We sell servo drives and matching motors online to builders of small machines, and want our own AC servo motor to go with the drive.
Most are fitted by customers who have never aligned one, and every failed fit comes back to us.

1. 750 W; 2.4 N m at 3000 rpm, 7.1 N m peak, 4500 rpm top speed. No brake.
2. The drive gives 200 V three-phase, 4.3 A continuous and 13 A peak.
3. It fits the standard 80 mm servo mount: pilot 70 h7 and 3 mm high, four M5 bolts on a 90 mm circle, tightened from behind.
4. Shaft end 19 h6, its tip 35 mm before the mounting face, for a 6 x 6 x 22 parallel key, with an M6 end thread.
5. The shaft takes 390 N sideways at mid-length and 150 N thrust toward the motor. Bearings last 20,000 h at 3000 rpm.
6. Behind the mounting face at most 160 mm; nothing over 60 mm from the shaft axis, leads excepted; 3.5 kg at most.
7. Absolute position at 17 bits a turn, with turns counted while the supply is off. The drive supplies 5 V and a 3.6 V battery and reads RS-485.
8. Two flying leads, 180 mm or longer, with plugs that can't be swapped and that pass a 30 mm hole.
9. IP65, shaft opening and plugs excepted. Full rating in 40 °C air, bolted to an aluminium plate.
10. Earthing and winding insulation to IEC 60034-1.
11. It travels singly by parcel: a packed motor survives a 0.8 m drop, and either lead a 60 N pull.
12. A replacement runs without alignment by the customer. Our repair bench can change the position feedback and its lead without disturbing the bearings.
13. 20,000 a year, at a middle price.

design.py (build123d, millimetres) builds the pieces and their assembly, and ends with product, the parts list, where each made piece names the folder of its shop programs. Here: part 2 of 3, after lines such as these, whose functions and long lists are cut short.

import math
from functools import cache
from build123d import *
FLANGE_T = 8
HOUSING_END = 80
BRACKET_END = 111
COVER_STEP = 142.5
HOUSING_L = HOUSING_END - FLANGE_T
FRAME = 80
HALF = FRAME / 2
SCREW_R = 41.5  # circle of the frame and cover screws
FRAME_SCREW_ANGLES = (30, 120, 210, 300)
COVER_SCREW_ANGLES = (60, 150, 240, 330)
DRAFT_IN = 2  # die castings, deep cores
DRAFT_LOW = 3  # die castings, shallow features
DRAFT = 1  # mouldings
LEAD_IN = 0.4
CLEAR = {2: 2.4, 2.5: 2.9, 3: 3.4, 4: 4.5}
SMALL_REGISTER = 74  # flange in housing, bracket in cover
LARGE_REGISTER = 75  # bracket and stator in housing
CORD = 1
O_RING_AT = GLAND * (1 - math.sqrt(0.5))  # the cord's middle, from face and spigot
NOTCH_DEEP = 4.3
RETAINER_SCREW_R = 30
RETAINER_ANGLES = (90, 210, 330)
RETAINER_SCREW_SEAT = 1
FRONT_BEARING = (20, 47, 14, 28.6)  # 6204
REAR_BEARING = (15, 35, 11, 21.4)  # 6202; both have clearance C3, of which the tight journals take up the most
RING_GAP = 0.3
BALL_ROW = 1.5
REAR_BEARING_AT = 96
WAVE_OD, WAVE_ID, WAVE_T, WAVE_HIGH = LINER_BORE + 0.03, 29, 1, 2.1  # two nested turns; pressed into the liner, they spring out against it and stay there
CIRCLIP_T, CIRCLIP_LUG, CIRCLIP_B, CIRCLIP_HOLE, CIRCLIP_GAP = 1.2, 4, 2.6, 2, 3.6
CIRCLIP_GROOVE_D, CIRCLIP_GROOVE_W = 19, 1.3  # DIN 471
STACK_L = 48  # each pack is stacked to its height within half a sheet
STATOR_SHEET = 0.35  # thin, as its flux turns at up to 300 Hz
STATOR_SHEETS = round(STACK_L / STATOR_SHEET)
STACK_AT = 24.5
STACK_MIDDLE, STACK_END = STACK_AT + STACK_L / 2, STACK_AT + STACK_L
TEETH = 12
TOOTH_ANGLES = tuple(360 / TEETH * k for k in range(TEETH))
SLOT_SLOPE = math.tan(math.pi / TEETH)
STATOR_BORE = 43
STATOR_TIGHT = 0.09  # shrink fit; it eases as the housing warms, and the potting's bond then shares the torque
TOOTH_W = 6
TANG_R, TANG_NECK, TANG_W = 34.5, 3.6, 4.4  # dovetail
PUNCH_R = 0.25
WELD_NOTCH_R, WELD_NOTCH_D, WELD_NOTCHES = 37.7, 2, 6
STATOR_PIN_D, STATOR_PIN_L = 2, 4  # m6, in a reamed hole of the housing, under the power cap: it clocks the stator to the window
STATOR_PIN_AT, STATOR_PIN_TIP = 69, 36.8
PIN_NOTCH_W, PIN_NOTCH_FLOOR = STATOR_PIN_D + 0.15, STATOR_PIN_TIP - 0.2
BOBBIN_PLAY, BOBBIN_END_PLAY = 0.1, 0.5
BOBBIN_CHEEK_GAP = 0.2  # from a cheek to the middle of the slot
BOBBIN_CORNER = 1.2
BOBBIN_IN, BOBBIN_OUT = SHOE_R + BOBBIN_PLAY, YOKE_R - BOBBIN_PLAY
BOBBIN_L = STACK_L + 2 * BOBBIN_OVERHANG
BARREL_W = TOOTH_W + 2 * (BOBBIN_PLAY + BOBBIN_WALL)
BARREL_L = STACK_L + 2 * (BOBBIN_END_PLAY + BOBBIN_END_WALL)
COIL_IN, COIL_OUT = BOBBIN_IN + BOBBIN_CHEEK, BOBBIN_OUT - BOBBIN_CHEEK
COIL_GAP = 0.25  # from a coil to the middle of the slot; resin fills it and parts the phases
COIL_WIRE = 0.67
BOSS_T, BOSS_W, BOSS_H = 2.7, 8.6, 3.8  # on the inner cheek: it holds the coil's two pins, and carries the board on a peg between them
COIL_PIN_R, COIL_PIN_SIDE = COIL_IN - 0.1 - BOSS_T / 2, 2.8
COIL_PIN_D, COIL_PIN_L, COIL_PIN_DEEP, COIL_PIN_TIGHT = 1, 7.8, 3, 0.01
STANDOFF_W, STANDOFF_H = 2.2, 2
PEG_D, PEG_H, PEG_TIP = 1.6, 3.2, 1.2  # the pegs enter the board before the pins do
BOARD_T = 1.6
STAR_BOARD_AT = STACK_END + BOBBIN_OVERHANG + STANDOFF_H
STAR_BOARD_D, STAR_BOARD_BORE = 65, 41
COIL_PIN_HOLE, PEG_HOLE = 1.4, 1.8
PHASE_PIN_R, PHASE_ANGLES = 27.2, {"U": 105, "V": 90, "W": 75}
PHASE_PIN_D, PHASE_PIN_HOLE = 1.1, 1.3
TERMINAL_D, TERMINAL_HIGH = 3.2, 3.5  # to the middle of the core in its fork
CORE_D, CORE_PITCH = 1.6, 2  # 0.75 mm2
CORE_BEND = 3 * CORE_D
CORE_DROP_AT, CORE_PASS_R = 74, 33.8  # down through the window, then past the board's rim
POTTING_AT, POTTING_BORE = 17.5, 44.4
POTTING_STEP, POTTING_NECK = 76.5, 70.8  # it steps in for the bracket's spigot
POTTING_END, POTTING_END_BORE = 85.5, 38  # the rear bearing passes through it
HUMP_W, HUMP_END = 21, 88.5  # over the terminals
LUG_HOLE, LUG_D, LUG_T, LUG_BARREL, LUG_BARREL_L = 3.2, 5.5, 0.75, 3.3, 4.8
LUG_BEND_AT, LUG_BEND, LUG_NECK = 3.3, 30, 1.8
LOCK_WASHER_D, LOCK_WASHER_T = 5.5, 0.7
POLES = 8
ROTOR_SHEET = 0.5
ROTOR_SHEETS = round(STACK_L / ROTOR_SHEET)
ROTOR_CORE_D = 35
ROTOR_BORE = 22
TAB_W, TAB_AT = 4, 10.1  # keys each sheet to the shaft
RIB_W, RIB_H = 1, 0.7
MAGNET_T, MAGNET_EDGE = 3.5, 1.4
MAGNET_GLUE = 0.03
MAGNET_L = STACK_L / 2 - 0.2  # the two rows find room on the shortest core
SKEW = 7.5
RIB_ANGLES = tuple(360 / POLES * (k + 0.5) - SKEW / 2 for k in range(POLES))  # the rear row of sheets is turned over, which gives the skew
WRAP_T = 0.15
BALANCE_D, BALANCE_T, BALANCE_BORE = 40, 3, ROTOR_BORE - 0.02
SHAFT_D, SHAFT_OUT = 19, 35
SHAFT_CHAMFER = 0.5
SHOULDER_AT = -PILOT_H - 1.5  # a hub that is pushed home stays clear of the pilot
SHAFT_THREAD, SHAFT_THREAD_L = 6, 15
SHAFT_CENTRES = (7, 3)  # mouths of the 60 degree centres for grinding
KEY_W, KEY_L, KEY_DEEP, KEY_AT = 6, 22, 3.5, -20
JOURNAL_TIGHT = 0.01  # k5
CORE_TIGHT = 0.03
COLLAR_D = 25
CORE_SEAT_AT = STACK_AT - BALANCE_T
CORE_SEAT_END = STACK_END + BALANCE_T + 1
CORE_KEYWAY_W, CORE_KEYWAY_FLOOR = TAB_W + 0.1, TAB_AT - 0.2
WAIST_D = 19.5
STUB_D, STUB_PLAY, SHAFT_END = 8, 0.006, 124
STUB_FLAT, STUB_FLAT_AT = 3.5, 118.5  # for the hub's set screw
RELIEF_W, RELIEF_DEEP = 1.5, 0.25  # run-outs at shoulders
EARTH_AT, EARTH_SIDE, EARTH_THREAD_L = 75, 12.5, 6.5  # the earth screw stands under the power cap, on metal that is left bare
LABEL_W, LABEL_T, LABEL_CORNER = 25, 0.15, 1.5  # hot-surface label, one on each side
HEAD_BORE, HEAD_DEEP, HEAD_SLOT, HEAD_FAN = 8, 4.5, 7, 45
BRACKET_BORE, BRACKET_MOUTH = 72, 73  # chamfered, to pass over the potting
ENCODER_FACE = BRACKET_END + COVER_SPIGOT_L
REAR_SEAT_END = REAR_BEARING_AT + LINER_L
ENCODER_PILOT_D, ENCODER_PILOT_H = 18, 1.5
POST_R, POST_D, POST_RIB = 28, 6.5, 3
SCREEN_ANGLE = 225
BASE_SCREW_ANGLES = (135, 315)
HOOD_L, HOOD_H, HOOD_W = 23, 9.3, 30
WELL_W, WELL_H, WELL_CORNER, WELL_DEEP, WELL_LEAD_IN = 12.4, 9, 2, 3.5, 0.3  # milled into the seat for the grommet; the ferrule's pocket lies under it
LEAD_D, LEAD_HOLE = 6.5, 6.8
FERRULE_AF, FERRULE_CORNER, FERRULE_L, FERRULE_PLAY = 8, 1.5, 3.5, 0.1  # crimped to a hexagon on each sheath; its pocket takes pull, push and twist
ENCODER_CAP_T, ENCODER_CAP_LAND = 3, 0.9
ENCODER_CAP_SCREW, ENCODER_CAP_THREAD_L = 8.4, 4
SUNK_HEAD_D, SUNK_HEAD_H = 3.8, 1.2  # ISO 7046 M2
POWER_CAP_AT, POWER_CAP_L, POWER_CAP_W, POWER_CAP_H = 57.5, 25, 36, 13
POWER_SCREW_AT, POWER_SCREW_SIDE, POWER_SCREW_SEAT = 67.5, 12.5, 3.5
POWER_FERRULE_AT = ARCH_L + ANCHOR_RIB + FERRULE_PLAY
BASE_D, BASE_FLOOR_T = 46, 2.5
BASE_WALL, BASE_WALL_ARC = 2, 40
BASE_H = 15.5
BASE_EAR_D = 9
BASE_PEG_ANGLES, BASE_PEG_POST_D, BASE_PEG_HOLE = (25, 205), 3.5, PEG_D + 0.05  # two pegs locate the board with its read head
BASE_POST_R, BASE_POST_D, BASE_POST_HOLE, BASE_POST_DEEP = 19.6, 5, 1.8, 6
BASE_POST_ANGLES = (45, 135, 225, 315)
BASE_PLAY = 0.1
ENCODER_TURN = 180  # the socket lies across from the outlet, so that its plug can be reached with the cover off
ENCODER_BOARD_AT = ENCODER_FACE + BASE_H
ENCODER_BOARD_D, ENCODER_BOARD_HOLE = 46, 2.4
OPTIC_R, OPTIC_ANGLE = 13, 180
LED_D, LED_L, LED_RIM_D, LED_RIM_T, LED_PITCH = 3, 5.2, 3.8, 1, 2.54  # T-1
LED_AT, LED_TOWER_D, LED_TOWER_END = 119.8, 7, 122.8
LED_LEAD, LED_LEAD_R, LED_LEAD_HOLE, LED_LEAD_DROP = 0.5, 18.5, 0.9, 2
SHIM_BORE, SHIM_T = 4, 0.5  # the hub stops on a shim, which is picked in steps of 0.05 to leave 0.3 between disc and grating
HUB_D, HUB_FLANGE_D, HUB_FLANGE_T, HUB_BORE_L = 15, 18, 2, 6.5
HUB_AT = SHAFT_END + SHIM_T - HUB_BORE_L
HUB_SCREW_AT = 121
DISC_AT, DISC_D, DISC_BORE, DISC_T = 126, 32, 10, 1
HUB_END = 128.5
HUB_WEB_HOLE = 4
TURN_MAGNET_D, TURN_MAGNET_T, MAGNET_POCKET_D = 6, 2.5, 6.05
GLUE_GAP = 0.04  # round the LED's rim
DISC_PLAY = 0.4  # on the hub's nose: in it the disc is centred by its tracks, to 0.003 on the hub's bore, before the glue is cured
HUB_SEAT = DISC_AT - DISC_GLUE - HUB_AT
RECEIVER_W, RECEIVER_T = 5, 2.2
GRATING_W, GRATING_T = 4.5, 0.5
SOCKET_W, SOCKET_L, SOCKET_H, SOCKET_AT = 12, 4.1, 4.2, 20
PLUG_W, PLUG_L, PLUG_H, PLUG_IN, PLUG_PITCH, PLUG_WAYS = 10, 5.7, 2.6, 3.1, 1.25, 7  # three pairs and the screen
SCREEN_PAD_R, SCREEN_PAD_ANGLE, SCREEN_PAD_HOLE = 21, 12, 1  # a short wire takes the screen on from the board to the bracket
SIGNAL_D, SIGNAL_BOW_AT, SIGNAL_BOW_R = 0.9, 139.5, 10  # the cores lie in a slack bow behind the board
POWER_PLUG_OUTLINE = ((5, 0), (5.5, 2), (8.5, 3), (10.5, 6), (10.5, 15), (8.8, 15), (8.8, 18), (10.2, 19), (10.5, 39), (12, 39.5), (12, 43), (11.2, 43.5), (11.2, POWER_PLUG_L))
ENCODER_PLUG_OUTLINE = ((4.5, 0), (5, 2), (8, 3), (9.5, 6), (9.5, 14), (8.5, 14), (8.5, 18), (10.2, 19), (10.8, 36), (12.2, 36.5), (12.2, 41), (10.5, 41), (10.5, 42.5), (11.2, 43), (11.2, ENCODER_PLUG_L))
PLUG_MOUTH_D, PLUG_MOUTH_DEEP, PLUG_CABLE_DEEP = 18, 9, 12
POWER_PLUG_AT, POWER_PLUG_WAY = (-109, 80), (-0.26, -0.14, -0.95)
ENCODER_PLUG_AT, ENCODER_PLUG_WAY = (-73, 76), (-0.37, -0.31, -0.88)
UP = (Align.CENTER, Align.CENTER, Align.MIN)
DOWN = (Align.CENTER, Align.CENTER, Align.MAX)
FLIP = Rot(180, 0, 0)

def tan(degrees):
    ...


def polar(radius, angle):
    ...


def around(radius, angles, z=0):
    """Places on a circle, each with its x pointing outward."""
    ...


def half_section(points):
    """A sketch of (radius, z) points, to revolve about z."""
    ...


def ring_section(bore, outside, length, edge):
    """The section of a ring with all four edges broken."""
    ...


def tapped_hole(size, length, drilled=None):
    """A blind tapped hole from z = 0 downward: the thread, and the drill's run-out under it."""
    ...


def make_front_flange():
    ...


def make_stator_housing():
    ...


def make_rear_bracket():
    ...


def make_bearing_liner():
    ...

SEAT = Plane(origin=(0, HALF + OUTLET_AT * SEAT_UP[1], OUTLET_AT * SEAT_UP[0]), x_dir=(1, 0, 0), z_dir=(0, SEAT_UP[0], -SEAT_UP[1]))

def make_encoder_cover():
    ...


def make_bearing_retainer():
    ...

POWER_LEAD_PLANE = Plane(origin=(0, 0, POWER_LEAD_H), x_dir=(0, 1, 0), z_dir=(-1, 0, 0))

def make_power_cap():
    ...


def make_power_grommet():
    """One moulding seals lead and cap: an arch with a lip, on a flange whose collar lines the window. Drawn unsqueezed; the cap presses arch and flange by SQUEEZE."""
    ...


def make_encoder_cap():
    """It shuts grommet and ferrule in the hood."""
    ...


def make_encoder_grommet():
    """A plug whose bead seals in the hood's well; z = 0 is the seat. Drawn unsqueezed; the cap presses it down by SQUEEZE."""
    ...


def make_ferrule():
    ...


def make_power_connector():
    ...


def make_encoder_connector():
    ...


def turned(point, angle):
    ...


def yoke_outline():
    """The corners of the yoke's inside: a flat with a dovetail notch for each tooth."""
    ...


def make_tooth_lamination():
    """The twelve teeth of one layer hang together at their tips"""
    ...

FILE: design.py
def make_yoke_lamination():
    with BuildPart() as sheet:
        with BuildSketch() as flat:
            Circle((LARGE_REGISTER + STATOR_TIGHT) / 2)
            Polygon(*yoke_outline(), align=None, mode=Mode.SUBTRACT)
            fillet([v for v in flat.vertices() if math.hypot(v.X, v.Y) < TANG_R + 1], PUNCH_R)
            with PolarLocations(WELD_NOTCH_R, WELD_NOTCHES):
                Circle(WELD_NOTCH_D / 2, mode=Mode.SUBTRACT)
            with Locations((0, PIN_NOTCH_FLOOR)):
                RectangleRounded(PIN_NOTCH_W, PIN_NOTCH_W, PUNCH_R, align=(Align.CENTER, Align.MIN), mode=Mode.SUBTRACT)
        extrude(amount=STATOR_SHEET)
    return sheet.part


# Bobbin and coil stand on the tooth that points along x; z = 0 is the middle of the stack.


def cheek_outline(inner_face, outer_face):
    """A cheek seen along the stack: it thins toward its edges, for draft."""
    half = min(inner_face, outer_face) * SLOT_SLOPE - BOBBIN_CHEEK_GAP
    thin = inner_face + math.copysign(half * tan(0.6), outer_face - inner_face)
    with BuildSketch() as cheek:
        Polygon((outer_face, -half), (outer_face, half), (thin, half), (inner_face, 0), (thin, -half), align=None)
    return cheek.sketch, half


def barrel_section(radius, build=0):
    with BuildSketch(Plane.YZ.offset(radius)) as section:
        RectangleRounded(BARREL_W + 2 * build, BARREL_L + 2 * build, BOBBIN_CORNER + build)
    return section.sketch


@cache
def bobbin_outside():
    with BuildPart(mode=Mode.PRIVATE) as bobbin:
        for inner_face, outer_face in ((COIL_IN, BOBBIN_IN), (COIL_OUT, BOBBIN_OUT)):
            outline, half = cheek_outline(inner_face, outer_face)
            with BuildPart() as cheek:
                extrude(outline, amount=BOBBIN_L / 2, both=True)
                with BuildSketch(Plane.YZ.offset(BOBBIN_IN - 1)):
                    RectangleRounded(2 * half + 0.02, BOBBIN_L, half - 2.5)
                extrude(amount=BOBBIN_OUT - BOBBIN_IN + 2, mode=Mode.INTERSECT)
        extrude(barrel_section(BOBBIN_IN), amount=BOBBIN_OUT - BOBBIN_IN)
    return bobbin.part


COIL_PINS = [(COIL_PIN_R, side * COIL_PIN_SIDE) for side in (1, -1)]  # the coil's start, and its end


def peg(height):
    """A locating peg with a tapered tip."""
    with BuildPart(mode=Mode.PRIVATE) as body:
        revolve(half_section([(0, 0), (PEG_D / 2, 0), (PEG_D / 2, height - PEG_TIP), (PEG_D / 2 - 0.3, height), (0, height)]), Axis.Z)
    return body.part


def make_bobbin():
    top = BOBBIN_L / 2
    with BuildPart() as bobbin:
        add(bobbin_outside())
        with BuildSketch(Plane.YZ.offset(BOBBIN_IN)):
            Rectangle(TOOTH_W + 2 * BOBBIN_PLAY, STACK_L + 2 * BOBBIN_END_PLAY)
        extrude(amount=BOBBIN_OUT - BOBBIN_IN, mode=Mode.SUBTRACT)
        with Locations((COIL_PIN_R, 0, top)):
            Box(BOSS_T, BOSS_W, BOSS_H, align=DOWN)
            Box(BOSS_T, STANDOFF_W, STANDOFF_H, align=UP)
        with Locations((COIL_PIN_R, 0, top + STANDOFF_H)):
            add(peg(PEG_H))
        with Locations(*[(*place, top) for place in COIL_PINS]):
            Cylinder((COIL_PIN_D - COIL_PIN_TIGHT) / 2, COIL_PIN_DEEP, align=DOWN, mode=Mode.SUBTRACT)
    return bobbin.part


def make_pin(d, length):
    with BuildPart() as pin:
        Cylinder(d / 2, length, align=UP)
        chamfer(pin.edges().filter_by(GeomType.CIRCLE), 0.2)
    return pin.part


def coil_build(radius):
    return radius * SLOT_SLOPE - COIL_GAP - BARREL_W / 2


COIL_END_R = COIL_IN + COIL_WIRE  # start and end rise here, at the coil's head, where the turns leave room


@cache
def coil_outside():
    with BuildPart(mode=Mode.PRIVATE) as coil:
        loft([barrel_section(radius, coil_build(radius)) for radius in (COIL_IN, COIL_OUT)], ruled=True)
    return coil.part


def make_coil():
    """Each end is led over the cheek and wrapped twice round its pin."""
    top = BOBBIN_L / 2
    with BuildPart() as coil:
        add(coil_outside())
        extrude(barrel_section(BOBBIN_IN), amount=BOBBIN_OUT - BOBBIN_IN, mode=Mode.SUBTRACT)
        with Locations(*[(COIL_END_R, y, BARREL_L / 2 + COIL_WIRE) for _, y in COIL_PINS]):
            Cylinder(COIL_WIRE / 2, top - BARREL_L / 2, align=UP)
        with Locations(*[(*place, top) for place in COIL_PINS]):
            Cylinder(COIL_PIN_D / 2 + COIL_WIRE, 2 * COIL_WIRE, align=UP)
            Box(COIL_END_R - COIL_PIN_R, 0.9 * COIL_WIRE, COIL_WIRE, align=(Align.MIN, Align.CENTER, Align.MIN))
            Cylinder(COIL_PIN_D / 2, 2 * COIL_WIRE, align=UP, mode=Mode.SUBTRACT)
    return coil.part


def coil_pin_places():
    return [[turned(place, angle) for place in COIL_PINS] for angle in TOOTH_ANGLES]


def phase_pins():
    return {phase: polar(PHASE_PIN_R, angle) for phase, angle in PHASE_ANGLES.items()}


def phase_core_stops(side):
    """(place, direction) along a phase's core, from the window past the board's rim and into its terminal; z is the station."""
    x, level, down, rear = side * CORE_PITCH, STAR_BOARD_AT + BOARD_T + TERMINAL_HIGH, Vector(0, -1, 0), Vector(0, 0, 1)
    fork, corner = Vector(*list(phase_pins().values())[side + 1], level), Vector(x, CORE_PASS_R, level)
    inward = (fork - corner).normalized()
    return [(Vector(x, CORE_PASS_R + CORE_BEND, CORE_DROP_AT), down), (Vector(x, CORE_PASS_R, CORE_DROP_AT + CORE_BEND), rear),
            (corner - rear * CORE_BEND, rear), (corner + inward * CORE_BEND, inward), (fork, inward)]


def phase_core_room(side):
    stops = phase_core_stops(side)
    with BuildPart(mode=Mode.PRIVATE) as room:
        with BuildLine():
            for (a, heading), (b, then) in zip(stops, stops[1:]):
                if heading == then:
                    Line(a, b)
                else:
                    TangentArc(a, b, tangent=heading)
        with BuildSketch(Plane(stops[0][0], z_dir=stops[0][1])):
            Circle(CORE_D / 2 + 0.05)
        sweep()
    return room.part


def potting_section(end):
    """Round the rear winding head and the board: it tapers inside and outside, to leave its mould."""
    inside = STATOR_BORE / 2 - (STATOR_BORE - POTTING_END_BORE) / 2 * (end - STACK_END) / (POTTING_END - STACK_END)
    neck, bevel = POTTING_NECK / 2, (BRACKET_BORE - POTTING_NECK) / 2
    points = [(STATOR_BORE / 2, STACK_END), (LARGE_REGISTER / 2, STACK_END), (LARGE_REGISTER / 2, POTTING_STEP), (neck + bevel, POTTING_STEP), (neck, POTTING_STEP + bevel),
              (neck - (end - POTTING_STEP - bevel) * tan(DRAFT_IN), end), (inside, end)]
    return half_section([(r, station - STACK_MIDDLE) for r, station in points])


def make_potting():
    """Resin round both winding heads, joined through the slots; z = 0 is the middle of the stack. It also fills every gap round bobbins, turns and pins"""
    front, top, board = POTTING_AT - STACK_MIDDLE, BOBBIN_L / 2, STAR_BOARD_AT - STACK_MIDDLE
    with BuildPart() as resin:
        revolve(half_section([(POTTING_BORE / 2, front), (SMALL_REGISTER / 2, front), (SMALL_REGISTER / 2, -STACK_L / 2), (POTTING_BORE / 2, -STACK_L / 2)]), Axis.Z)
        revolve(potting_section(POTTING_END), Axis.Z)
        with BuildPart():
            with BuildSketch(Plane.XY.offset(POTTING_END - STACK_MIDDLE)):
                with Locations((0, PHASE_PIN_R - TERMINAL_D - 1)):
                    RectangleRounded(HUMP_W, HALF, 2, align=(Align.CENTER, Align.MIN))
            extrude(amount=HUMP_END - POTTING_END, taper=2 * DRAFT_LOW)
            revolve(potting_section(HUMP_END), Axis.Z, mode=Mode.INTERSECT)
        with BuildPart(mode=Mode.PRIVATE) as wound:
            add(coil_outside())
            for inner, outer in ((BOBBIN_IN, COIL_IN), (COIL_OUT, BOBBIN_OUT)):
                with Locations(((inner + outer) / 2, 0)):
                    Box(outer - inner, 2 * (inner * SLOT_SLOPE - BOBBIN_CHEEK_GAP), BOBBIN_L)
            with Locations((COIL_PIN_R - BOSS_T / 2, 0, top - BOSS_H)):
                Box(COIL_END_R + COIL_WIRE - COIL_PIN_R + BOSS_T / 2, BOSS_W, BOSS_H + STANDOFF_H, align=(Align.MIN, Align.CENTER, Align.MIN))
            with BuildSketch(Plane.XY.offset(board)):
                with Locations((COIL_PIN_R, 0)):
                    SlotCenterToCenter(2 * COIL_PIN_SIDE, PEG_HOLE, rotation=90)
            extrude(amount=PEG_H)
        with PolarLocations(0, TEETH):
            add(wound.part, mode=Mode.SUBTRACT)
        with PolarLocations((COIL_IN + COIL_OUT) / 2 + 1, TEETH, 180 / TEETH):
            Box(COIL_OUT - COIL_IN - 1, 1.8 * COIL_GAP, STACK_L)
        with BuildSketch(Plane.XY.offset(board)):
            Circle(STAR_BOARD_D / 2)
            Circle(STAR_BOARD_BORE / 2, mode=Mode.SUBTRACT)
        extrude(amount=BOARD_T, mode=Mode.SUBTRACT)
        with Locations(*[(*place, board + BOARD_T) for place in phase_pins().values()]):
            Cylinder(TERMINAL_D / 2, TERMINAL_HIGH + CORE_D / 2 + 0.2, align=UP, mode=Mode.SUBTRACT)
        with Locations((0, 0, -STACK_MIDDLE)):
            add([phase_core_room(side) for side in (-1, 0, 1)], mode=Mode.SUBTRACT)
        with Locations(Location((EARTH_SIDE, HALF, EARTH_AT - STACK_MIDDLE), (90, 0, 0))):
            Cylinder(3 / 2 - 0.02, EARTH_THREAD_L - LUG_T - LOCK_WASHER_T, align=UP, mode=Mode.SUBTRACT)
    return resin.part


def make_connection_board():
    with BuildPart() as board:
        with BuildSketch():
            Circle(STAR_BOARD_D / 2)
            Circle(STAR_BOARD_BORE / 2, mode=Mode.SUBTRACT)
            with Locations(*[place for pair in coil_pin_places() for place in pair]):
                Circle(COIL_PIN_HOLE / 2, mode=Mode.SUBTRACT)
            with Locations(*around(COIL_PIN_R, TOOTH_ANGLES)):
                Circle(PEG_HOLE / 2, mode=Mode.SUBTRACT)
            with Locations(*phase_pins().values()):
                Circle(PHASE_PIN_HOLE / 2, mode=Mode.SUBTRACT)
        extrude(amount=BOARD_T)
    return board.part


def make_phase_terminal():
    """A forked post on a solder pin; z = 0 is the board's top. The core is laid into the fork along x, and soldered from above."""
    with BuildPart() as terminal:
        Cylinder(TERMINAL_D / 2, TERMINAL_HIGH + CORE_D / 2 + 0.2, align=UP)
        with Locations((0, 0, TERMINAL_HIGH - CORE_D / 2)):
            Box(2 * TERMINAL_D, CORE_D, 2 * CORE_D, align=UP, mode=Mode.SUBTRACT)
        Cylinder(PHASE_PIN_D / 2, BOARD_T, align=DOWN)
    return terminal.part


LUG_BENT = Location((LUG_BEND_AT, 0, 0), (0, -LUG_BEND, 0))


def make_earth_lug():
    """Its barrel is bent up from the tongue."""
    neck = 0.85 * LUG_BARREL
    with BuildPart() as lug:
        with BuildSketch():
            Circle(LUG_D / 2)
            Rectangle(LUG_BEND_AT, neck, align=(Align.MIN, Align.CENTER))
            Circle(LUG_HOLE / 2, mode=Mode.SUBTRACT)
        extrude(amount=LUG_T)
        with Locations(LUG_BENT):
            Box(LUG_NECK + 0.6, neck, LUG_T, align=(Align.MIN, Align.CENTER, Align.MIN))
        with Locations(LUG_BENT * Location((LUG_NECK, 0, LUG_BARREL / 2 + 0.02), (0, 90, 0))):
            Cylinder(LUG_BARREL / 2, LUG_BARREL_L, align=UP)
            Cylinder(LUG_BARREL / 2 - LUG_T, LUG_BARREL_L, align=UP, mode=Mode.SUBTRACT)
    return lug.part


# ---------------------------------------------------------------- rotor

# The shaft's diameters from its nose backwards: (diameter, first station, last station)
SHAFT_STEPS = (
    (SHAFT_D - 0.006, -SHAFT_OUT, SHOULDER_AT),  # h6
    (FRONT_BEARING[0] + JOURNAL_TIGHT, SHOULDER_AT, FRONT_BEARING[2]),
    (COLLAR_D, FRONT_BEARING[2], CORE_SEAT_AT),
    (ROTOR_BORE + CORE_TIGHT, CORE_SEAT_AT, CORE_SEAT_END),
    (WAIST_D, CORE_SEAT_END, REAR_BEARING_AT),
    (REAR_BEARING[0] + JOURNAL_TIGHT, REAR_BEARING_AT, REAR_BEARING_AT + REAR_BEARING[2]),
    (STUB_D - STUB_PLAY, REAR_BEARING_AT + REAR_BEARING[2], SHAFT_END),
)
COLLAR = 2  # the step that the others fall away from
SHAFT_GROUND = (0, 1, 3, 5, 6)
SHAFT_RELIEFS = ((1, FRONT_BEARING[2] - RELIEF_W), (5, REAR_BEARING_AT))  # step, first station


def shaft_profile(stock=0):
    """(radius, station) along the shaft, with so much left on the ground diameters."""
    points = []
    for k, (d, start, end) in enumerate(SHAFT_STEPS):
        left = stock * (k in SHAFT_GROUND)
        r, edge = d / 2 + left, (SHAFT_CHAMFER if k in (0, len(SHAFT_STEPS) - 1) else 0.3) + left
        points += [(r - edge, start), (r, start + edge)] if k <= COLLAR else [(r, start)]
        points += [(r, end - edge), (r - edge, end)] if k >= COLLAR else [(r, end)]
    return points


def make_shaft():
    with BuildPart() as shaft:
        revolve(half_section([(0, -SHAFT_OUT), *shaft_profile(), (0, SHAFT_END)]), Axis.Z)
        grooves = [(SHAFT_STEPS[k][0] / 2 - RELIEF_DEEP, start, RELIEF_W) for k, start in SHAFT_RELIEFS]
        for floor, start, width in [*grooves, (CIRCLIP_GROOVE_D / 2, -CIRCLIP_GROOVE_W, CIRCLIP_GROOVE_W)]:
            revolve(half_section([(floor, start), (floor + 1, start), (floor + 1, start + width), (floor, start + width)]), Axis.Z, mode=Mode.SUBTRACT)
        with Locations(Location((0, 0, -SHAFT_OUT), (180, 0, 0))):
            add(tapped_hole(SHAFT_THREAD, SHAFT_THREAD_L), mode=Mode.SUBTRACT)
            Cone(0, SHAFT_CENTRES[0] / 2, SHAFT_CENTRES[0] / 2 / tan(30), align=DOWN, mode=Mode.SUBTRACT)
        with Locations((0, 0, SHAFT_END)):
            Cone(0, SHAFT_CENTRES[1] / 2, SHAFT_CENTRES[1] / 2 / tan(30), align=DOWN, mode=Mode.SUBTRACT)
        with BuildSketch(Plane.XZ.offset(SHAFT_D / 2 - KEY_DEEP)):
            with Locations((0, KEY_AT)):
                SlotOverall(KEY_L, KEY_W, rotation=90)
        extrude(amount=KEY_W, mode=Mode.SUBTRACT)
        with BuildSketch(Plane.XZ.offset(CORE_KEYWAY_FLOOR)):
            with Locations((0, (STACK_AT + CORE_SEAT_END) / 2)):
                SlotCenterToCenter(CORE_SEAT_END - STACK_AT, CORE_KEYWAY_W, rotation=90)
        extrude(amount=CORE_KEYWAY_W, mode=Mode.SUBTRACT)
        with Locations((0, -STUB_FLAT, STUB_FLAT_AT)):
            Box(STUB_D, STUB_D, SHAFT_END - STUB_FLAT_AT, align=(Align.CENTER, Align.MAX, Align.MIN), mode=Mode.SUBTRACT)
    return shaft.part


def make_key():
    with BuildPart() as key:
        with BuildSketch():
            SlotOverall(KEY_L - 0.04, KEY_W + 0.01)
        extrude(amount=KEY_W)
        chamfer(key.faces().sort_by(Axis.Z)[0].edges() + key.faces().sort_by(Axis.Z)[-1].edges(), 0.3)
    return key.part


def make_rotor_lamination():
    with BuildPart() as sheet:
        with BuildSketch():
            Circle(ROTOR_CORE_D / 2)
            with Locations(*around(ROTOR_CORE_D / 2, RIB_ANGLES)):
                RectangleRounded(2 * RIB_H, RIB_W, PUNCH_R)
            Circle(ROTOR_BORE / 2, mode=Mode.SUBTRACT)
            with Locations((0, -TAB_AT)):
                RectangleRounded(TAB_W, TAB_W / 2, PUNCH_R, align=(Align.CENTER, Align.MAX))
        extrude(amount=ROTOR_SHEET)
    return sheet.part


def make_magnet():
    """An arc that thins toward its edges, between two ribs of the core."""
    inner = ROTOR_CORE_D / 2 + MAGNET_GLUE
    corner = lambda radius, side: turned((math.sqrt(radius**2 - (RIB_W / 2 + 0.1) ** 2), -side * (RIB_W / 2 + 0.1)), side * 180 / POLES)
    with BuildPart() as magnet:
        with BuildSketch():
            with BuildLine():
                ThreePointArc(corner(inner, -1), (inner, 0), corner(inner, 1))
                Line(corner(inner, 1), corner(inner + MAGNET_EDGE, 1))
                ThreePointArc(corner(inner + MAGNET_EDGE, 1), (ROTOR_CORE_D / 2 + MAGNET_T, 0), corner(inner + MAGNET_EDGE, -1))
                Line(corner(inner + MAGNET_EDGE, -1), corner(inner, -1))
            make_face()
        extrude(amount=MAGNET_L)
    return magnet.part


def make_magnet_wrap():
    with BuildPart() as wrap:
        with BuildSketch():
            Circle(ROTOR_CORE_D / 2 + MAGNET_T + WRAP_T)
            Circle(ROTOR_CORE_D / 2 + MAGNET_T, mode=Mode.SUBTRACT)
        extrude(amount=STACK_L)
    return wrap.part


def make_balance_ring():
    with BuildPart() as ring:
        revolve(ring_section(BALANCE_BORE, BALANCE_D, BALANCE_T, LEAD_IN), Axis.Z)
    return ring.part


# ---------------------------------------------------------------- encoder


@cache
def make_encoder_base():
    """z = 0 lies on the bracket."""
    tower_end, led_at = LED_TOWER_END - ENCODER_FACE, LED_AT - ENCODER_FACE
    with BuildPart() as base:
        with BuildSketch() as floor:
            Circle(BASE_D / 2)
            with Locations(*around(POST_R - BASE_EAR_D / 2, BASE_SCREW_ANGLES)):
                RectangleRounded(2 * BASE_EAR_D, BASE_EAR_D + 3, 3)
            fillet([v for v in floor.vertices() if abs(math.hypot(v.X, v.Y) - BASE_D / 2) < 0.01 and abs(v.Y) > 0.01], 1.5)
            Circle((ENCODER_PILOT_D + BASE_PLAY) / 2, mode=Mode.SUBTRACT)
            with Locations(*around(POST_R, BASE_SCREW_ANGLES)):
                Circle(CLEAR[3] / 2, mode=Mode.SUBTRACT)
        extrude(amount=BASE_FLOOR_T)
        Cone((ENCODER_PILOT_D + BASE_PLAY) / 2 + LEAD_IN, (ENCODER_PILOT_D + BASE_PLAY) / 2, LEAD_IN, align=UP, mode=Mode.SUBTRACT)
        # four legs carry the board; the hub's set screw is reached between them
        with BuildSketch(Plane.XY.offset(BASE_FLOOR_T)):
            for angle in BASE_POST_ANGLES:
                SlotArc(Edge.make_circle(BASE_POST_R, start_angle=angle - BASE_WALL_ARC / 2, end_angle=angle + BASE_WALL_ARC / 2), BASE_WALL)
        extrude(amount=BASE_H - BASE_FLOOR_T - 2.5, taper=DRAFT)
        for d, angles in ((BASE_POST_D, BASE_POST_ANGLES), (BASE_PEG_POST_D, BASE_PEG_ANGLES)):
            with Locations(*around(BASE_POST_R, angles, BASE_FLOOR_T)):
                Cone(d / 2, d / 2 - (BASE_H - BASE_FLOOR_T) * tan(DRAFT), BASE_H - BASE_FLOOR_T, align=UP)
        with Locations(*around(BASE_POST_R, BASE_PEG_ANGLES, BASE_H)):
            add(peg(BOARD_T + PEG_TIP))
        with Locations(*around(BASE_POST_R, BASE_POST_ANGLES, BASE_H)):
            Cone(BASE_POST_HOLE / 2 - 0.05, BASE_POST_HOLE / 2 + 0.05, BASE_POST_DEEP, align=DOWN, mode=Mode.SUBTRACT)
        with Locations(*around(BASE_POST_R, BASE_POST_ANGLES)):
            Cone(BASE_POST_HOLE / 2 + 0.4, BASE_POST_HOLE / 2 + 0.25, BASE_H - BASE_POST_DEEP - 2, align=UP, mode=Mode.SUBTRACT)
        # the tower of the LED, slit outward for its leads
        with Locations(*around(OPTIC_R, [OPTIC_ANGLE], BASE_FLOOR_T)):
            Cone(LED_TOWER_D / 2, LED_TOWER_D / 2 - (tower_end - BASE_FLOOR_T) * tan(DRAFT), tower_end - BASE_FLOOR_T, align=UP)
        with Locations(*around(OPTIC_R, [OPTIC_ANGLE], led_at)):
            Cone(LED_RIM_D / 2 + GLUE_GAP, LED_RIM_D / 2 + GLUE_GAP + 0.05, tower_end - led_at, align=UP, mode=Mode.SUBTRACT)
        with BuildSketch(Plane.XY.offset(BASE_FLOOR_T)):
            with Locations(*around(OPTIC_R - LED_LEAD, [OPTIC_ANGLE])):
                Rectangle(LED_TOWER_D, LED_PITCH + LED_LEAD + 0.2, align=(Align.MIN, Align.CENTER))
        extrude(amount=tower_end, taper=-DRAFT / 2, mode=Mode.SUBTRACT)
    return base.part

def make_led():
    """z = 0 is the LED's underside; its leads are formed out along x and up to the board."""
    reach, top = LED_LEAD_R - OPTIC_R, ENCODER_BOARD_AT + BOARD_T + 0.6 - LED_AT
    with BuildPart() as led:
        Cylinder(LED_D / 2, LED_L, align=UP)
        fillet(led.edges().sort_by(Axis.Z)[-1], LED_D / 2 - 0.2)
        Cylinder(LED_RIM_D / 2, LED_RIM_T, align=UP)
        for side in (-1, 1):
            with BuildSketch(Plane.XZ.offset(side * LED_PITCH / 2)):
                h = LED_LEAD / 2
                Polygon((-h, 0), (-h, -LED_LEAD_DROP - h), (reach + h, -LED_LEAD_DROP - h), (reach + h, top), (reach - h, top), (reach - h, h - LED_LEAD_DROP), (h, h - LED_LEAD_DROP), (h, 0), align=None)
            extrude(amount=LED_LEAD / 2, both=True)
    return led.part


def hub_profile():
    """The hub's outside from its front face to its nose."""
    seat, end, r, nose = HUB_SEAT, HUB_END - HUB_AT, HUB_D / 2, (DISC_BORE - DISC_PLAY) / 2
    return [(r - 0.3, 0), (r, 0.3), (r, seat - HUB_FLANGE_T), (HUB_FLANGE_D / 2, seat - HUB_FLANGE_T), (HUB_FLANGE_D / 2, seat), (nose, seat), (nose, end - 0.3), (nose - 0.3, end)]


def make_disc_hub():
    end, pocket = HUB_END - HUB_AT, MAGNET_POCKET_D / 2
    with BuildPart() as hub:
        inside = [(pocket, end), (pocket, end - TURN_MAGNET_T), (HUB_WEB_HOLE / 2, end - TURN_MAGNET_T), (HUB_WEB_HOLE / 2, HUB_BORE_L), (STUB_D / 2, HUB_BORE_L), (STUB_D / 2, 0.3), (STUB_D / 2 + 0.3, 0)]
        revolve(half_section([*hub_profile(), *inside]), Axis.Z)
        with Locations(Plane.XZ):
            with Locations((0, HUB_SCREW_AT - HUB_AT)):
                Cylinder(3 / 2, HUB_D, align=UP, mode=Mode.SUBTRACT)
    return hub.part


def make_gap_shim():
    with BuildPart() as shim:
        with BuildSketch():
            Circle(STUB_D / 2 - 0.05)  # DIN 988, d12
            Circle(SHIM_BORE / 2, mode=Mode.SUBTRACT)
        extrude(amount=SHIM_T)
    return shim.part


def make_code_disc():
    with BuildPart() as disc:
        with BuildSketch():
            Circle(DISC_D / 2)
            Circle(DISC_BORE / 2, mode=Mode.SUBTRACT)
        extrude(amount=DISC_T)
    return disc.part


def make_turn_magnet():
    with BuildPart() as magnet:
        Cylinder(TURN_MAGNET_D / 2, TURN_MAGNET_T, align=UP)
        chamfer(magnet.edges().filter_by(GeomType.CIRCLE), 0.17)
    return magnet.part


def make_receiver():
    with BuildPart() as chip:
        Box(RECEIVER_W, RECEIVER_W, RECEIVER_T, align=DOWN)
    return chip.part


def make_grating():
    with BuildPart() as grating:
        Box(GRATING_W, GRATING_W, GRATING_T, align=DOWN)
    return grating.part


def led_lead_places():
    return [turned((LED_LEAD_R, side * LED_PITCH / 2), OPTIC_ANGLE) for side in (-1, 1)]


def make_encoder_board():
    with BuildPart() as board:
        with BuildSketch():
            Circle(ENCODER_BOARD_D / 2)
            with Locations(*around(BASE_POST_R, BASE_POST_ANGLES)):
                Circle(ENCODER_BOARD_HOLE / 2, mode=Mode.SUBTRACT)
            with Locations(*led_lead_places()):
                Circle(LED_LEAD_HOLE / 2, mode=Mode.SUBTRACT)
            with Locations(*around(BASE_POST_R, BASE_PEG_ANGLES)):
                Circle(BASE_PEG_HOLE / 2, mode=Mode.SUBTRACT)
            with Locations(polar(SCREEN_PAD_R, SCREEN_PAD_ANGLE)):
                Circle(SCREEN_PAD_HOLE / 2, mode=Mode.SUBTRACT)
        extrude(amount=BOARD_T)
    return board.part


# Socket and plug: y = 0 is the socket's mouth, z = 0 the board's top.


def plug_section(play):
    """The plug's nose with its key rib."""
    with BuildSketch(Plane.XZ) as section:
        with Locations((0, SOCKET_H / 2)):
            Rectangle(PLUG_W + play, PLUG_H + play)
        with Locations((PLUG_W / 2, SOCKET_H / 2 - 0.6)):
            Rectangle(0.8 + play, 0.8 + play)
    return section.sketch


def make_encoder_socket():
    with BuildPart() as socket:
        Box(SOCKET_W, SOCKET_L, SOCKET_H, align=(Align.CENTER, Align.MAX, Align.MIN))
        extrude(plug_section(0), amount=PLUG_IN, mode=Mode.SUBTRACT)
    return socket.part


def make_encoder_plug():
    with BuildPart() as plug:
        extrude(plug_section(0.02), amount=PLUG_IN)
        with Locations((0, 0, SOCKET_H / 2)):
            Box(PLUG_W + 1, PLUG_L - PLUG_IN, PLUG_H + 0.8, align=(Align.CENTER, Align.MIN, Align.CENTER))
        with BuildSketch(Plane.XZ.offset(PLUG_IN - PLUG_L)):
            with Locations((0, SOCKET_H / 2)):
                with GridLocations(PLUG_PITCH, 0, PLUG_WAYS, 1):
                    Circle(SIGNAL_D / 2 + 0.03)
        extrude(amount=2, mode=Mode.SUBTRACT)
    return plug.part


# ---------------------------------------------------------------- standard parts

SOCKET_HEADS = {3: (5.5, 3, 2.5), 4: (7, 4, 3)}  # ISO 4762: head, height, key
PAN_HEADS = {2.2: (4.2, 1.8), 2.5: (5, 2.1), 3: (5.6, 2.4)}  # ISO 7045 and tapping screws: head, height
DIN_PAN_HEADS = {3: (6, 2.4)}  # DIN 7985


def shank(size, length):
    tip = 0.12 * size
    return [(0, -length), (size / 2 - tip, -length), (size / 2, tip - length)]


def cross_recess(head, top):
    with BuildSketch(Plane.XY.offset(top)) as cross:
        Rectangle(0.55 * head, 0.13 * head)
        Rectangle(0.13 * head, 0.55 * head)
    return cross.sketch


def make_socket_screw(size, length):
    head, high, key = SOCKET_HEADS[size]
    with BuildPart() as screw:
        revolve(half_section([*shank(size, length), (size / 2, 0), (head / 2, 0), (head / 2, 0.9 * high), (head / 2 - 0.1 * high, high), (0, high)]), Axis.Z)
        with BuildSketch(Plane.XY.offset(high)):
            RegularPolygon(key / 2, 6, major_radius=False)
        extrude(amount=-0.55 * high, mode=Mode.SUBTRACT)
    return screw.part


def make_pan_screw(size, length, heads=PAN_HEADS):
    head, high = heads[size]
    with BuildPart() as screw:
        revolve(half_section([*shank(size, length), (size / 2, 0), (head / 2, 0), (head / 2, high), (0, high)]), Axis.Z)
        fillet(screw.edges().sort_by(Axis.Z)[-1], 0.5 * high)
        extrude(cross_recess(head, high), amount=-0.55 * high, mode=Mode.SUBTRACT)
    return screw.part


def make_sunk_screw(size, length):
    """z = 0 is the top of the head."""
    with BuildPart() as screw:
        revolve(half_section([*shank(size, length), (size / 2, -SUNK_HEAD_H), (SUNK_HEAD_D / 2, (SUNK_HEAD_D - size) / 2 - SUNK_HEAD_H), (SUNK_HEAD_D / 2, 0), (0, 0)]), Axis.Z)
        extrude(cross_recess(SUNK_HEAD_D, 0), amount=-0.7, mode=Mode.SUBTRACT)
    return screw.part


def make_set_screw(size, length):
    with BuildPart() as screw:
        revolve(half_section([*shank(size, length), (size / 2, 0), (0, 0)]), Axis.Z)
        with BuildSketch():
            RegularPolygon(size / 4, 6, major_radius=False)
        extrude(amount=-0.4 * size, mode=Mode.SUBTRACT)
    return screw.part


def make_earth_screw(size, length):
    """With its captive spring washer pressed flat; z = 0 is the washer's underside."""
    with BuildPart() as screw:
        Cylinder(LOCK_WASHER_D / 2, LOCK_WASHER_T, align=UP)
        with Locations((0, 0, LOCK_WASHER_T)):
            add(make_pan_screw(size, length))
    return screw.part


def make_inner_ring(bearing):
    bore, outside, width, parting = bearing
    with BuildPart() as ring:
        revolve(ring_section(bore, parting, width, 0.3), Axis.Z)
        with Locations((0, 0, width / 2)):
            Torus(parting / 2, BALL_ROW)
    return ring.part


def make_outer_ring(bearing):
    bore, outside, width, parting = bearing
    with BuildPart() as ring:
        revolve(ring_section(parting + 2 * RING_GAP, outside, width, 0.3), Axis.Z)
        with Locations((0, 0, width / 2)):
            Torus(parting / 2, BALL_ROW + 0.04, mode=Mode.SUBTRACT)
    return ring.part


def make_o_ring(register):
    """As it lies, stretched on its spigot."""
    with BuildPart() as ring:
        Torus(register / 2 + O_RING_AT, CORD / 2)
    return ring.part


def wave_edge(radius):
    wave = (WAVE_HIGH - WAVE_T) / 2
    return Edge.make_spline([(*polar(radius, angle), wave + wave * math.cos(math.radians(3 * angle))) for angle in range(0, 360, 10)], periodic=True)


def make_wave_washer():
    with BuildPart() as washer:
        extrude(Face.make_surface_from_curves(wave_edge(WAVE_ID / 2), wave_edge(WAVE_OD / 2)), amount=WAVE_T, dir=(0, 0, 1))
    return washer.part


def make_warning_label():
    """A triangle that points along y; z = 0 is its glued face."""
    with BuildPart() as label:
        with BuildSketch() as triangle:
            RegularPolygon(LABEL_W / math.sqrt(3), 3, rotation=90)
            fillet(triangle.vertices(), LABEL_CORNER)
        extrude(amount=LABEL_T)
    return label.part


def make_circlip():
    inner, across = CIRCLIP_GROOVE_D / 2, (CIRCLIP_GAP + CIRCLIP_LUG) / 2
    with BuildPart() as ring:
        with BuildSketch() as flat:
            with Locations((0, 0.2 * CIRCLIP_B)):
                Circle(inner + 0.8 * CIRCLIP_B)
            with Locations((-across, -0.6 * inner), (across, -0.6 * inner)):
                Rectangle(CIRCLIP_LUG, inner + CIRCLIP_LUG, align=(Align.CENTER, Align.MAX))
            Circle(inner + CIRCLIP_LUG, mode=Mode.INTERSECT)
            Circle(inner, mode=Mode.SUBTRACT)
            Rectangle(CIRCLIP_GAP, inner + 2 * CIRCLIP_LUG, align=(Align.CENTER, Align.MAX), mode=Mode.SUBTRACT)
            fillet(flat.vertices(), 0.15 * CIRCLIP_B)
            down = math.sqrt((inner + CIRCLIP_LUG - CIRCLIP_HOLE) ** 2 - across**2)
            with Locations((-across, -down), (across, -down)):
                Circle(CIRCLIP_HOLE / 2, mode=Mode.SUBTRACT)
        extrude(amount=CIRCLIP_T)
    return ring.part


# ---------------------------------------------------------------- places

AXIS = Location(Plane(origin=(0, 0, HALF), x_dir=(0, 1, 0), z_dir=(1, 0, 0)))


def at(station, radius=0, angle=0):
    """A place at a station, turned about the axis, and so far out from it."""
    return AXIS * Rot(0, 0, angle) * Pos(radius, 0, station)


def point(place, *local):
    return [round(v, 3) for v in (place * Pos(*local)).position]


def way(place, *local):
    return [round(v, 4) for v in ((place * Pos(*local)).position - place.position).normalized()]


def standing(entry, direction, outline):
    radius, length = outline[-1]
    down = Vector(direction).normalized()
    return Location(Plane(origin=(*entry, -down.Z * length + (radius + 1) * math.hypot(down.X, down.Y)), z_dir=down))


POWER_CAP = Pos(POWER_CAP_AT, 0, FRAME)
POWER_OUTLET = POWER_CAP * Location(POWER_LEAD_PLANE)
ENCODER_OUTLET = at(BRACKET_END) * Location(SEAT)
SOCKET = at(ENCODER_BOARD_AT + BOARD_T, 0, ENCODER_TURN) * Pos(0, SOCKET_AT, 0)
EARTH = Pos(EARTH_AT, EARTH_SIDE, FRAME) * Rot(0, 0, -90)
SCREEN = at(ENCODER_FACE, POST_R, SCREEN_ANGLE) * Rot(0, 0, -90)
POWER_CONNECTOR = standing(POWER_PLUG_AT, POWER_PLUG_WAY, POWER_PLUG_OUTLINE)
ENCODER_CONNECTOR = standing(ENCODER_PLUG_AT, ENCODER_PLUG_WAY, ENCODER_PLUG_OUTLINE)
POWER_FERRULE = POWER_OUTLET * Location((0, 0, -POWER_FERRULE_AT - FERRULE_L), (0, 0, 90))  # z = 0 is the sheath's end
ENCODER_FERRULE = ENCODER_OUTLET * Pos(0, 0, -WELL_DEEP - FERRULE_L)

if __name__ == "__main__":
    tooth_sheet, yoke_sheet, rotor_sheet = make_tooth_lamination(), make_yoke_lamination(), make_rotor_lamination()
    bobbin, coil, magnet, balance_ring = make_bobbin(), make_coil(), make_magnet(), make_balance_ring()
    terminal, ferrule, small_o_ring, warning_label = make_phase_terminal(), make_ferrule(), make_o_ring(SMALL_REGISTER), make_warning_label()
    front_screw, rear_screw, retainer_screw = make_socket_screw(4, 16), make_socket_screw(4, 35), make_socket_screw(3, 16)
    cover_screw, base_screw, board_screw = make_pan_screw(3, 40, DIN_PAN_HEADS), make_pan_screw(3, 8), make_pan_screw(2.2, 6.5)
    power_cap_screw, encoder_cap_screw = make_pan_screw(2.5, 6), make_sunk_screw(2, 6)
    coil_pin, earth_lug, earth_screw = make_pin(COIL_PIN_D, COIL_PIN_L), make_earth_lug(), make_earth_screw(3, 6)
    row_at = (STACK_AT + MAGNET_GLUE, STACK_END - MAGNET_GLUE - MAGNET_L)
    fork_turn = lambda heading: Rot(0, 0, math.degrees(math.atan2(heading.Y, heading.X)))
    row_skew = lambda row: (row - 0.5) * SKEW
    turned_over = Location((0, 0, ROTOR_SHEET), (0, 180, 0))

    assembly = Compound(children=[
        at(FLANGE_T) * make_stator_housing(),  # Stator housing-1
        at(0) * make_front_flange(),  # Front flange-1
        at(HOUSING_END) * make_rear_bracket(),  # Rear bracket-1
        at(BRACKET_END) * make_encoder_cover(),  # Encoder cover-1
        *[Pos(FLANGE_T + HOUSING_L / 2, side * HALF, HALF) * Rot(0, 0, 90 + 90 * side) * Rot(90, 0, 0) * warning_label for side in (-1, 1)],  # Warning label
        *[at(NOTCH_DEEP, SCREW_R, a) * FLIP * front_screw for a in FRAME_SCREW_ANGLES],  # Front frame screw
        *[at(BRACKET_END - HEAD_DEEP, SCREW_R, a) * rear_screw for a in FRAME_SCREW_ANGLES],  # Rear frame screw
        *[at(COVER_STEP, SCREW_R, a) * cover_screw for a in COVER_SCREW_ANGLES],  # Cover screw
        *[at(station) * small_o_ring for station in (FLANGE_T + O_RING_AT, BRACKET_END + O_RING_AT)],  # Small O-ring
        at(HOUSING_END - O_RING_AT) * make_o_ring(LARGE_REGISTER),  # Large O-ring-1
        Pos(STATOR_PIN_AT, 0, HALF + STATOR_PIN_TIP) * make_pin(STATOR_PIN_D, STATOR_PIN_L),  # Stator pin-1
        *[at(STACK_AT + k * STATOR_SHEET) * tooth_sheet for k in range(STATOR_SHEETS)],  # Tooth lamination
        *[at(STACK_AT + k * STATOR_SHEET) * yoke_sheet for k in range(STATOR_SHEETS)],  # Yoke lamination
        *[at(STACK_MIDDLE, 0, a) * bobbin for a in TOOTH_ANGLES],  # Bobbin
        *[at(STACK_MIDDLE, 0, a) * coil for a in TOOTH_ANGLES],  # Coil
        *[at(STAR_BOARD_AT - STANDOFF_H - COIL_PIN_DEEP) * Pos(*place) * coil_pin for pair in coil_pin_places() for place in pair],  # Coil pin
        at(STACK_MIDDLE) * make_potting(),  # Potting-1
        at(STAR_BOARD_AT) * make_connection_board(),  # Connection board-1
        *[at(STAR_BOARD_AT + BOARD_T) * Pos(*pin) * fork_turn(phase_core_stops(side)[-1][1]) * terminal for side, pin in zip((-1, 0, 1), phase_pins().values())],  # Phase terminal
        *[place * earth_lug for place in (EARTH, SCREEN)],  # Earth lug
        *[place * Pos(0, 0, LUG_T) * earth_screw for place in (EARTH, SCREEN)],  # Earth screw
        at(0) * make_shaft(),  # Shaft-1
        at(KEY_AT, SHAFT_D / 2 - KEY_DEEP, 270) * Rot(0, 90, 0) * make_key(),  # Key-1
        *[at(STACK_AT + k * ROTOR_SHEET) * (turned_over if k >= ROTOR_SHEETS / 2 else Location()) * rotor_sheet for k in range(ROTOR_SHEETS)],  # Rotor lamination
        *[at(row_at[row], 0, row_skew(row) + 360 / POLES * k) * magnet for row in (0, 1) for k in range(POLES)],  # Magnet
        at(STACK_AT) * make_magnet_wrap(),  # Magnet wrap-1
        *[at(station) * balance_ring for station in (CORE_SEAT_AT, STACK_END)],  # Balance ring
        at(0) * make_inner_ring(FRONT_BEARING),  # Front bearing inner ring-1
        at(0) * make_outer_ring(FRONT_BEARING),  # Front bearing outer ring-1
        at(REAR_BEARING_AT) * make_inner_ring(REAR_BEARING),  # Rear bearing inner ring-1
        at(REAR_BEARING_AT) * make_outer_ring(REAR_BEARING),  # Rear bearing outer ring-1
        at(-CIRCLIP_T) * make_circlip(),  # Circlip-1
        at(FRONT_BEARING[2]) * make_bearing_retainer(),  # Bearing retainer-1
        *[at(RETAINER_SCREW_SEAT, RETAINER_SCREW_R, a) * FLIP * retainer_screw for a in RETAINER_ANGLES],  # Retainer screw
        at(REAR_BEARING_AT) * make_bearing_liner(),  # Bearing liner-1
        at(REAR_SEAT_END - WAVE_HIGH) * make_wave_washer(),  # Wave washer-1
        at(ENCODER_FACE, 0, ENCODER_TURN) * make_encoder_base(),  # Encoder base-1
        *[at(ENCODER_FACE + BASE_FLOOR_T, POST_R, a) * base_screw for a in BASE_SCREW_ANGLES],  # Base screw
        at(LED_AT, OPTIC_R, ENCODER_TURN + OPTIC_ANGLE) * make_led(),  # Infrared LED-1
        at(SHAFT_END) * make_gap_shim(),  # Gap shim-1
        at(HUB_AT) * make_disc_hub(),  # Disc hub-1
        at(HUB_SCREW_AT, STUB_FLAT + 4, 270) * Rot(0, 90, 0) * make_set_screw(3, 4),  # Hub set screw-1
        at(DISC_AT) * make_code_disc(),  # Code disc-1
        at(HUB_END - TURN_MAGNET_T) * make_turn_magnet(),  # Turn magnet-1
        at(ENCODER_BOARD_AT, 0, ENCODER_TURN) * make_encoder_board(),  # Encoder board-1
        *[at(ENCODER_BOARD_AT + BOARD_T, BASE_POST_R, a) * board_screw for a in BASE_POST_ANGLES],  # Board screw
        at(ENCODER_BOARD_AT, OPTIC_R, ENCODER_TURN + OPTIC_ANGLE) * make_receiver(),  # Receiver array-1
        at(ENCODER_BOARD_AT - RECEIVER_T, OPTIC_R, ENCODER_TURN + OPTIC_ANGLE) * make_grating(),  # Grating-1
        SOCKET * make_encoder_socket(),  # Encoder socket-1
        SOCKET * make_encoder_plug(),  # Encoder plug-1
        POWER_CAP * make_power_cap(),  # Power cap-1
        *[Pos(POWER_SCREW_AT, side * POWER_SCREW_SIDE, FRAME + POWER_SCREW_SEAT) * power_cap_screw for side in (-1, 1)],  # Power cap screw
        POWER_CAP * make_power_grommet(),  # Power grommet-1
        ENCODER_OUTLET * make_encoder_cap(),  # Encoder cap-1
        *[ENCODER_OUTLET * Pos(side * ENCODER_CAP_SCREW, 0, ENCODER_CAP_T) * encoder_cap_screw for side in (-1, 1)],  # Encoder cap screw
        ENCODER_OUTLET * make_encoder_grommet(),  # Encoder grommet-1
        *[place * ferrule for place in (POWER_FERRULE, ENCODER_FERRULE)],  # Cable ferrule
        POWER_CONNECTOR * make_power_connector(),  # Power connector-1
        ENCODER_CONNECTOR * make_encoder_connector(),  # Encoder connector-1
    ])

    def copies(name, count, first=1):
        return [f"{name}-{k}" for k in range(first, count + 1)]

    def made(folder, material, finish):
        return {"folder": folder, "material": material, "finish": finish}

    def bought(name, material, finish, grams, **more):
        return {"bought": name, "material": material, "finish": finish, "grams": grams, **more}

    def one_by_one(names, direction, travel):
        return [{"put": [name], "from": direction, "travel": travel} for name in names]

    def stacked(names, how):
        return [[a, b, how] for a, b in zip(names, names[1:])]

    def run(*stops):
        return [["frame", list(place), list(direction)] for place, direction in stops]

    def drape(start, places, end):
        """A lead through free places, each passed in the direction from the place before to the one after."""
        line = [start[0], *places, end[0]]
        return [start, *[(b, [round(v, 3) for v in (Vector(*c) - Vector(*a)).normalized()]) for a, b, c in zip(line, line[1:], line[2:])], end]

    FRONT, REAR, TOP, UNDER = [-1, 0, 0], [1, 0, 0], [0, 0, 1], [0, 0, -1]
    OUTLET_WAY = way(ENCODER_OUTLET, 0, 0, 1)
    teeth, yoke, core = copies("Tooth lamination", STATOR_SHEETS), copies("Yoke lamination", STATOR_SHEETS), copies("Rotor lamination", ROTOR_SHEETS)
    magnets, coils, bobbins = copies("Magnet", 2 * POLES), copies("Coil", TEETH), copies("Bobbin", TEETH)
    pins, packs = copies("Coil pin", 2 * TEETH), (core[:ROTOR_SHEETS // 2], core[ROTOR_SHEETS // 2:])
    magnet_ways = [way(at(0, 0, row_skew(row) + 360 / POLES * k), 1, 0, 0) for row in (0, 1) for k in range(POLES)]

    # Supplies, all from the drive in its cabinet, which also holds the fuses, the overload model and the stop circuit that cuts the three phases:
    #   motor rail, 3 x 200 V, 4.3 A rated and 13 A peak: power connector, power lead 4 x 0.75 mm2, cores U, V, W, phase terminals, connection board, coil pins, coils in star;
    #   protective earth: power connector, green-yellow core, earth lug on the bare housing, under the power cap;
    #   encoder rail, 5 V, 0.1 A, and backup battery, 3.6 V, 10 uA: encoder connector, screened encoder lead 3 x 2 x 0.14 mm2, encoder plug, encoder board, which watches both;
    #   position and turn count: encoder board, RS-485 pair of the same lead, to the drive's feedback input, once the board has its controller, turn sensor and driver;
    #   screen: the encoder connector's seventh pin, braid and drain wire, the plug's first way, encoder board, screen wire, earth lug on the bare rear bracket. There is no brake and no fan.
    power_end = point(POWER_FERRULE, 0, 0, 0)
    power_lead = [(power_end, FRONT), *drape((point(POWER_OUTLET, 0, 0, LEAD_D), FRONT),
                  [(33, 1.5, 87), (15, 7, 90), (-3, 17, 94), (-23, 30, 96), (-45, 45, 95), (-67, 59, 90), (-87, 71, 79), (-102, 79, 64)],
                  (point(POWER_CONNECTOR, 0, 0, 0), way(POWER_CONNECTOR, 0, 0, 1))), (point(POWER_CONNECTOR, 0, 0, PLUG_CABLE_DEEP), way(POWER_CONNECTOR, 0, 0, 1))]
    encoder_end = point(ENCODER_FERRULE, 0, 0, 0)
    encoder_lead = [(encoder_end, OUTLET_WAY), *drape((point(ENCODER_OUTLET, 0, 0, ENCODER_CAP_T + 1), OUTLET_WAY),
                    [(100, -0.5, 96), (85, 1.5, 99.5), (66, 8, 100.5), (45, 13.5, 100.5), (27, 20, 99.5), (6, 34, 97), (-17, 51, 90), (-41, 67, 80), (-61, 77, 67)],
                    (point(ENCODER_CONNECTOR, 0, 0, 0), way(ENCODER_CONNECTOR, 0, 0, 1))), (point(ENCODER_CONNECTOR, 0, 0, PLUG_CABLE_DEEP), way(ENCODER_CONNECTOR, 0, 0, 1))]
    lay = CORE_D / math.sqrt(2)  # from the power lead's axis to each of its four cores

    def from_sheath(y, z, bend_at):
        """From the sheath's end, through the cap's second rib, to where the core bends."""
        return [([round(x, 3), round(y, 3), round(power_end[2] + z, 3)], REAR) for x in (power_end[0], bend_at)]

    def into_lug(lug):
        barrel = lug * LUG_BENT * Pos(LUG_NECK, 0, LUG_BARREL / 2)
        return [(point(barrel, along, 0, 0), way(barrel, -1, 0, 0)) for along in (LUG_BARREL_L, 0.8)]

    def signal_core(k):
        """From the sheath's end, out of the hood, in a bow behind the board, and round into the plug."""
        bow, r, side = at(SIGNAL_BOW_AT, 0, ENCODER_TURN), SIGNAL_BOW_R, (PLUG_WAYS // 2 - k) * PLUG_PITCH
        turn = (SIGNAL_BOW_AT - ENCODER_BOARD_AT - BOARD_T - SOCKET_H / 2) / 2
        x, y = polar(SIGNAL_D * (k != PLUG_WAYS // 2), (180, 130, 230, 0, 290, 70, 0)[k])
        stops = [(side, -2 * r, 0, 1), (r, -r - side, 1, 0), (2 * r + side, 0, 0, 1), (r, r + side, -1, 0), (side, 2 * r, 0, 1), (side, SOCKET_AT + PLUG_L - PLUG_IN, 0, 1)]
        return run(*[(point(ENCODER_FERRULE, x, y, -deep), way(ENCODER_FERRULE, 0, 0, -1)) for deep in (0, HOOD_L / 2)],
                   *[(point(bow, x, y, 0), way(bow, u, v, 0)) for x, y, u, v in stops],
                   (point(SOCKET, side, PLUG_L - PLUG_IN + turn, SOCKET_H / 2 + turn), FRONT),
                   *[(point(SOCKET, side, PLUG_L - PLUG_IN - deep, SOCKET_H / 2), TOP) for deep in (0, 2)])

    phase_cores = [run(*from_sheath(side * lay, -lay * (side == 0), CORE_DROP_AT - CORE_BEND), ([CORE_DROP_AT, side * CORE_PITCH, FRAME], UNDER),
                       *[(point(AXIS, *place), way(AXIS, *heading)) for place, heading in phase_core_stops(side)]) for side in (-1, 0, 1)]
    earth_core = run(*from_sheath(0, lay, EARTH_AT - CORE_BEND), *into_lug(EARTH))
    signal_cores = [signal_core(k) for k in range(PLUG_WAYS)]
    screen_pad = at(ENCODER_BOARD_AT, SCREEN_PAD_R, ENCODER_TURN + SCREEN_PAD_ANGLE)
    screen_wire = run(*[(point(screen_pad, 0, 0, z), FRONT) for z in (BOARD_T, -1)], *into_lug(SCREEN))

    product = {
        "name": "AC servo motor, 750 W, 80 mm flange",
        "yearly": 20000,
        "pieces": {
            "Stator housing": made("stator_housing", "aluminium 6063-T6", "silver anodised aluminium"),
            "Front flange": made("front_flange", "aluminium A380", "cast aluminium"),
            "Rear bracket": made("rear_bracket", "aluminium A380", "cast aluminium"),
            "Encoder cover": made("encoder_cover", "aluminium A380", "#25262a paint"),
            "Tooth lamination": made("tooth_lamination", "electrical steel M270-35A", "steel"),
            "Yoke lamination": made("yoke_lamination", "electrical steel M270-35A", "steel"),
            "Rotor lamination": made("rotor_lamination", "electrical steel M400-50A", "steel"),
            "Bobbin": made("bobbin", "PBT-GF30 V0", "white plastic"),
            "Connection board": made("connection_board", "FR4", "green plastic"),
            "Shaft": made("shaft", "steel C45", "bright steel"),
            "Balance ring": made("balance_ring", "brass C360", "brass"),
            "Bearing retainer": made("bearing_retainer", "mild steel S235", "zinc steel"),
            "Bearing liner": made("bearing_liner", "mild steel S235", "bright steel"),
            "Encoder base": made("encoder_base", "PPS-GF40", "#d9c9a8 plastic"),
            "Disc hub": made("disc_hub", "brass C360", "brass"),
            "Encoder board": made("encoder_board", "FR4", "green plastic"),
            "Power cap": made("power_cap", "PBT-GF30 V0", "#25262a plastic"),
            "Encoder cap": made("encoder_cap", "PBT-GF30 V0", "#25262a plastic"),
            "Power grommet": made("power_grommet", "rubber HNBR", "black rubber"),
            "Encoder grommet": made("encoder_grommet", "rubber HNBR", "black rubber"),
            "Coil": bought("enamelled copper winding wire 0.67 mm, grade 2, class F, 45 turns", "copper", "copper", 18.8),
            "Coil pin": bought("bobbin terminal pin 1 x 7.8, knurled foot, tinned, 15 A", "brass", "tin", 0.05),
            "Potting": bought("filled epoxy potting resin, class F", "resin", "clear", 55),
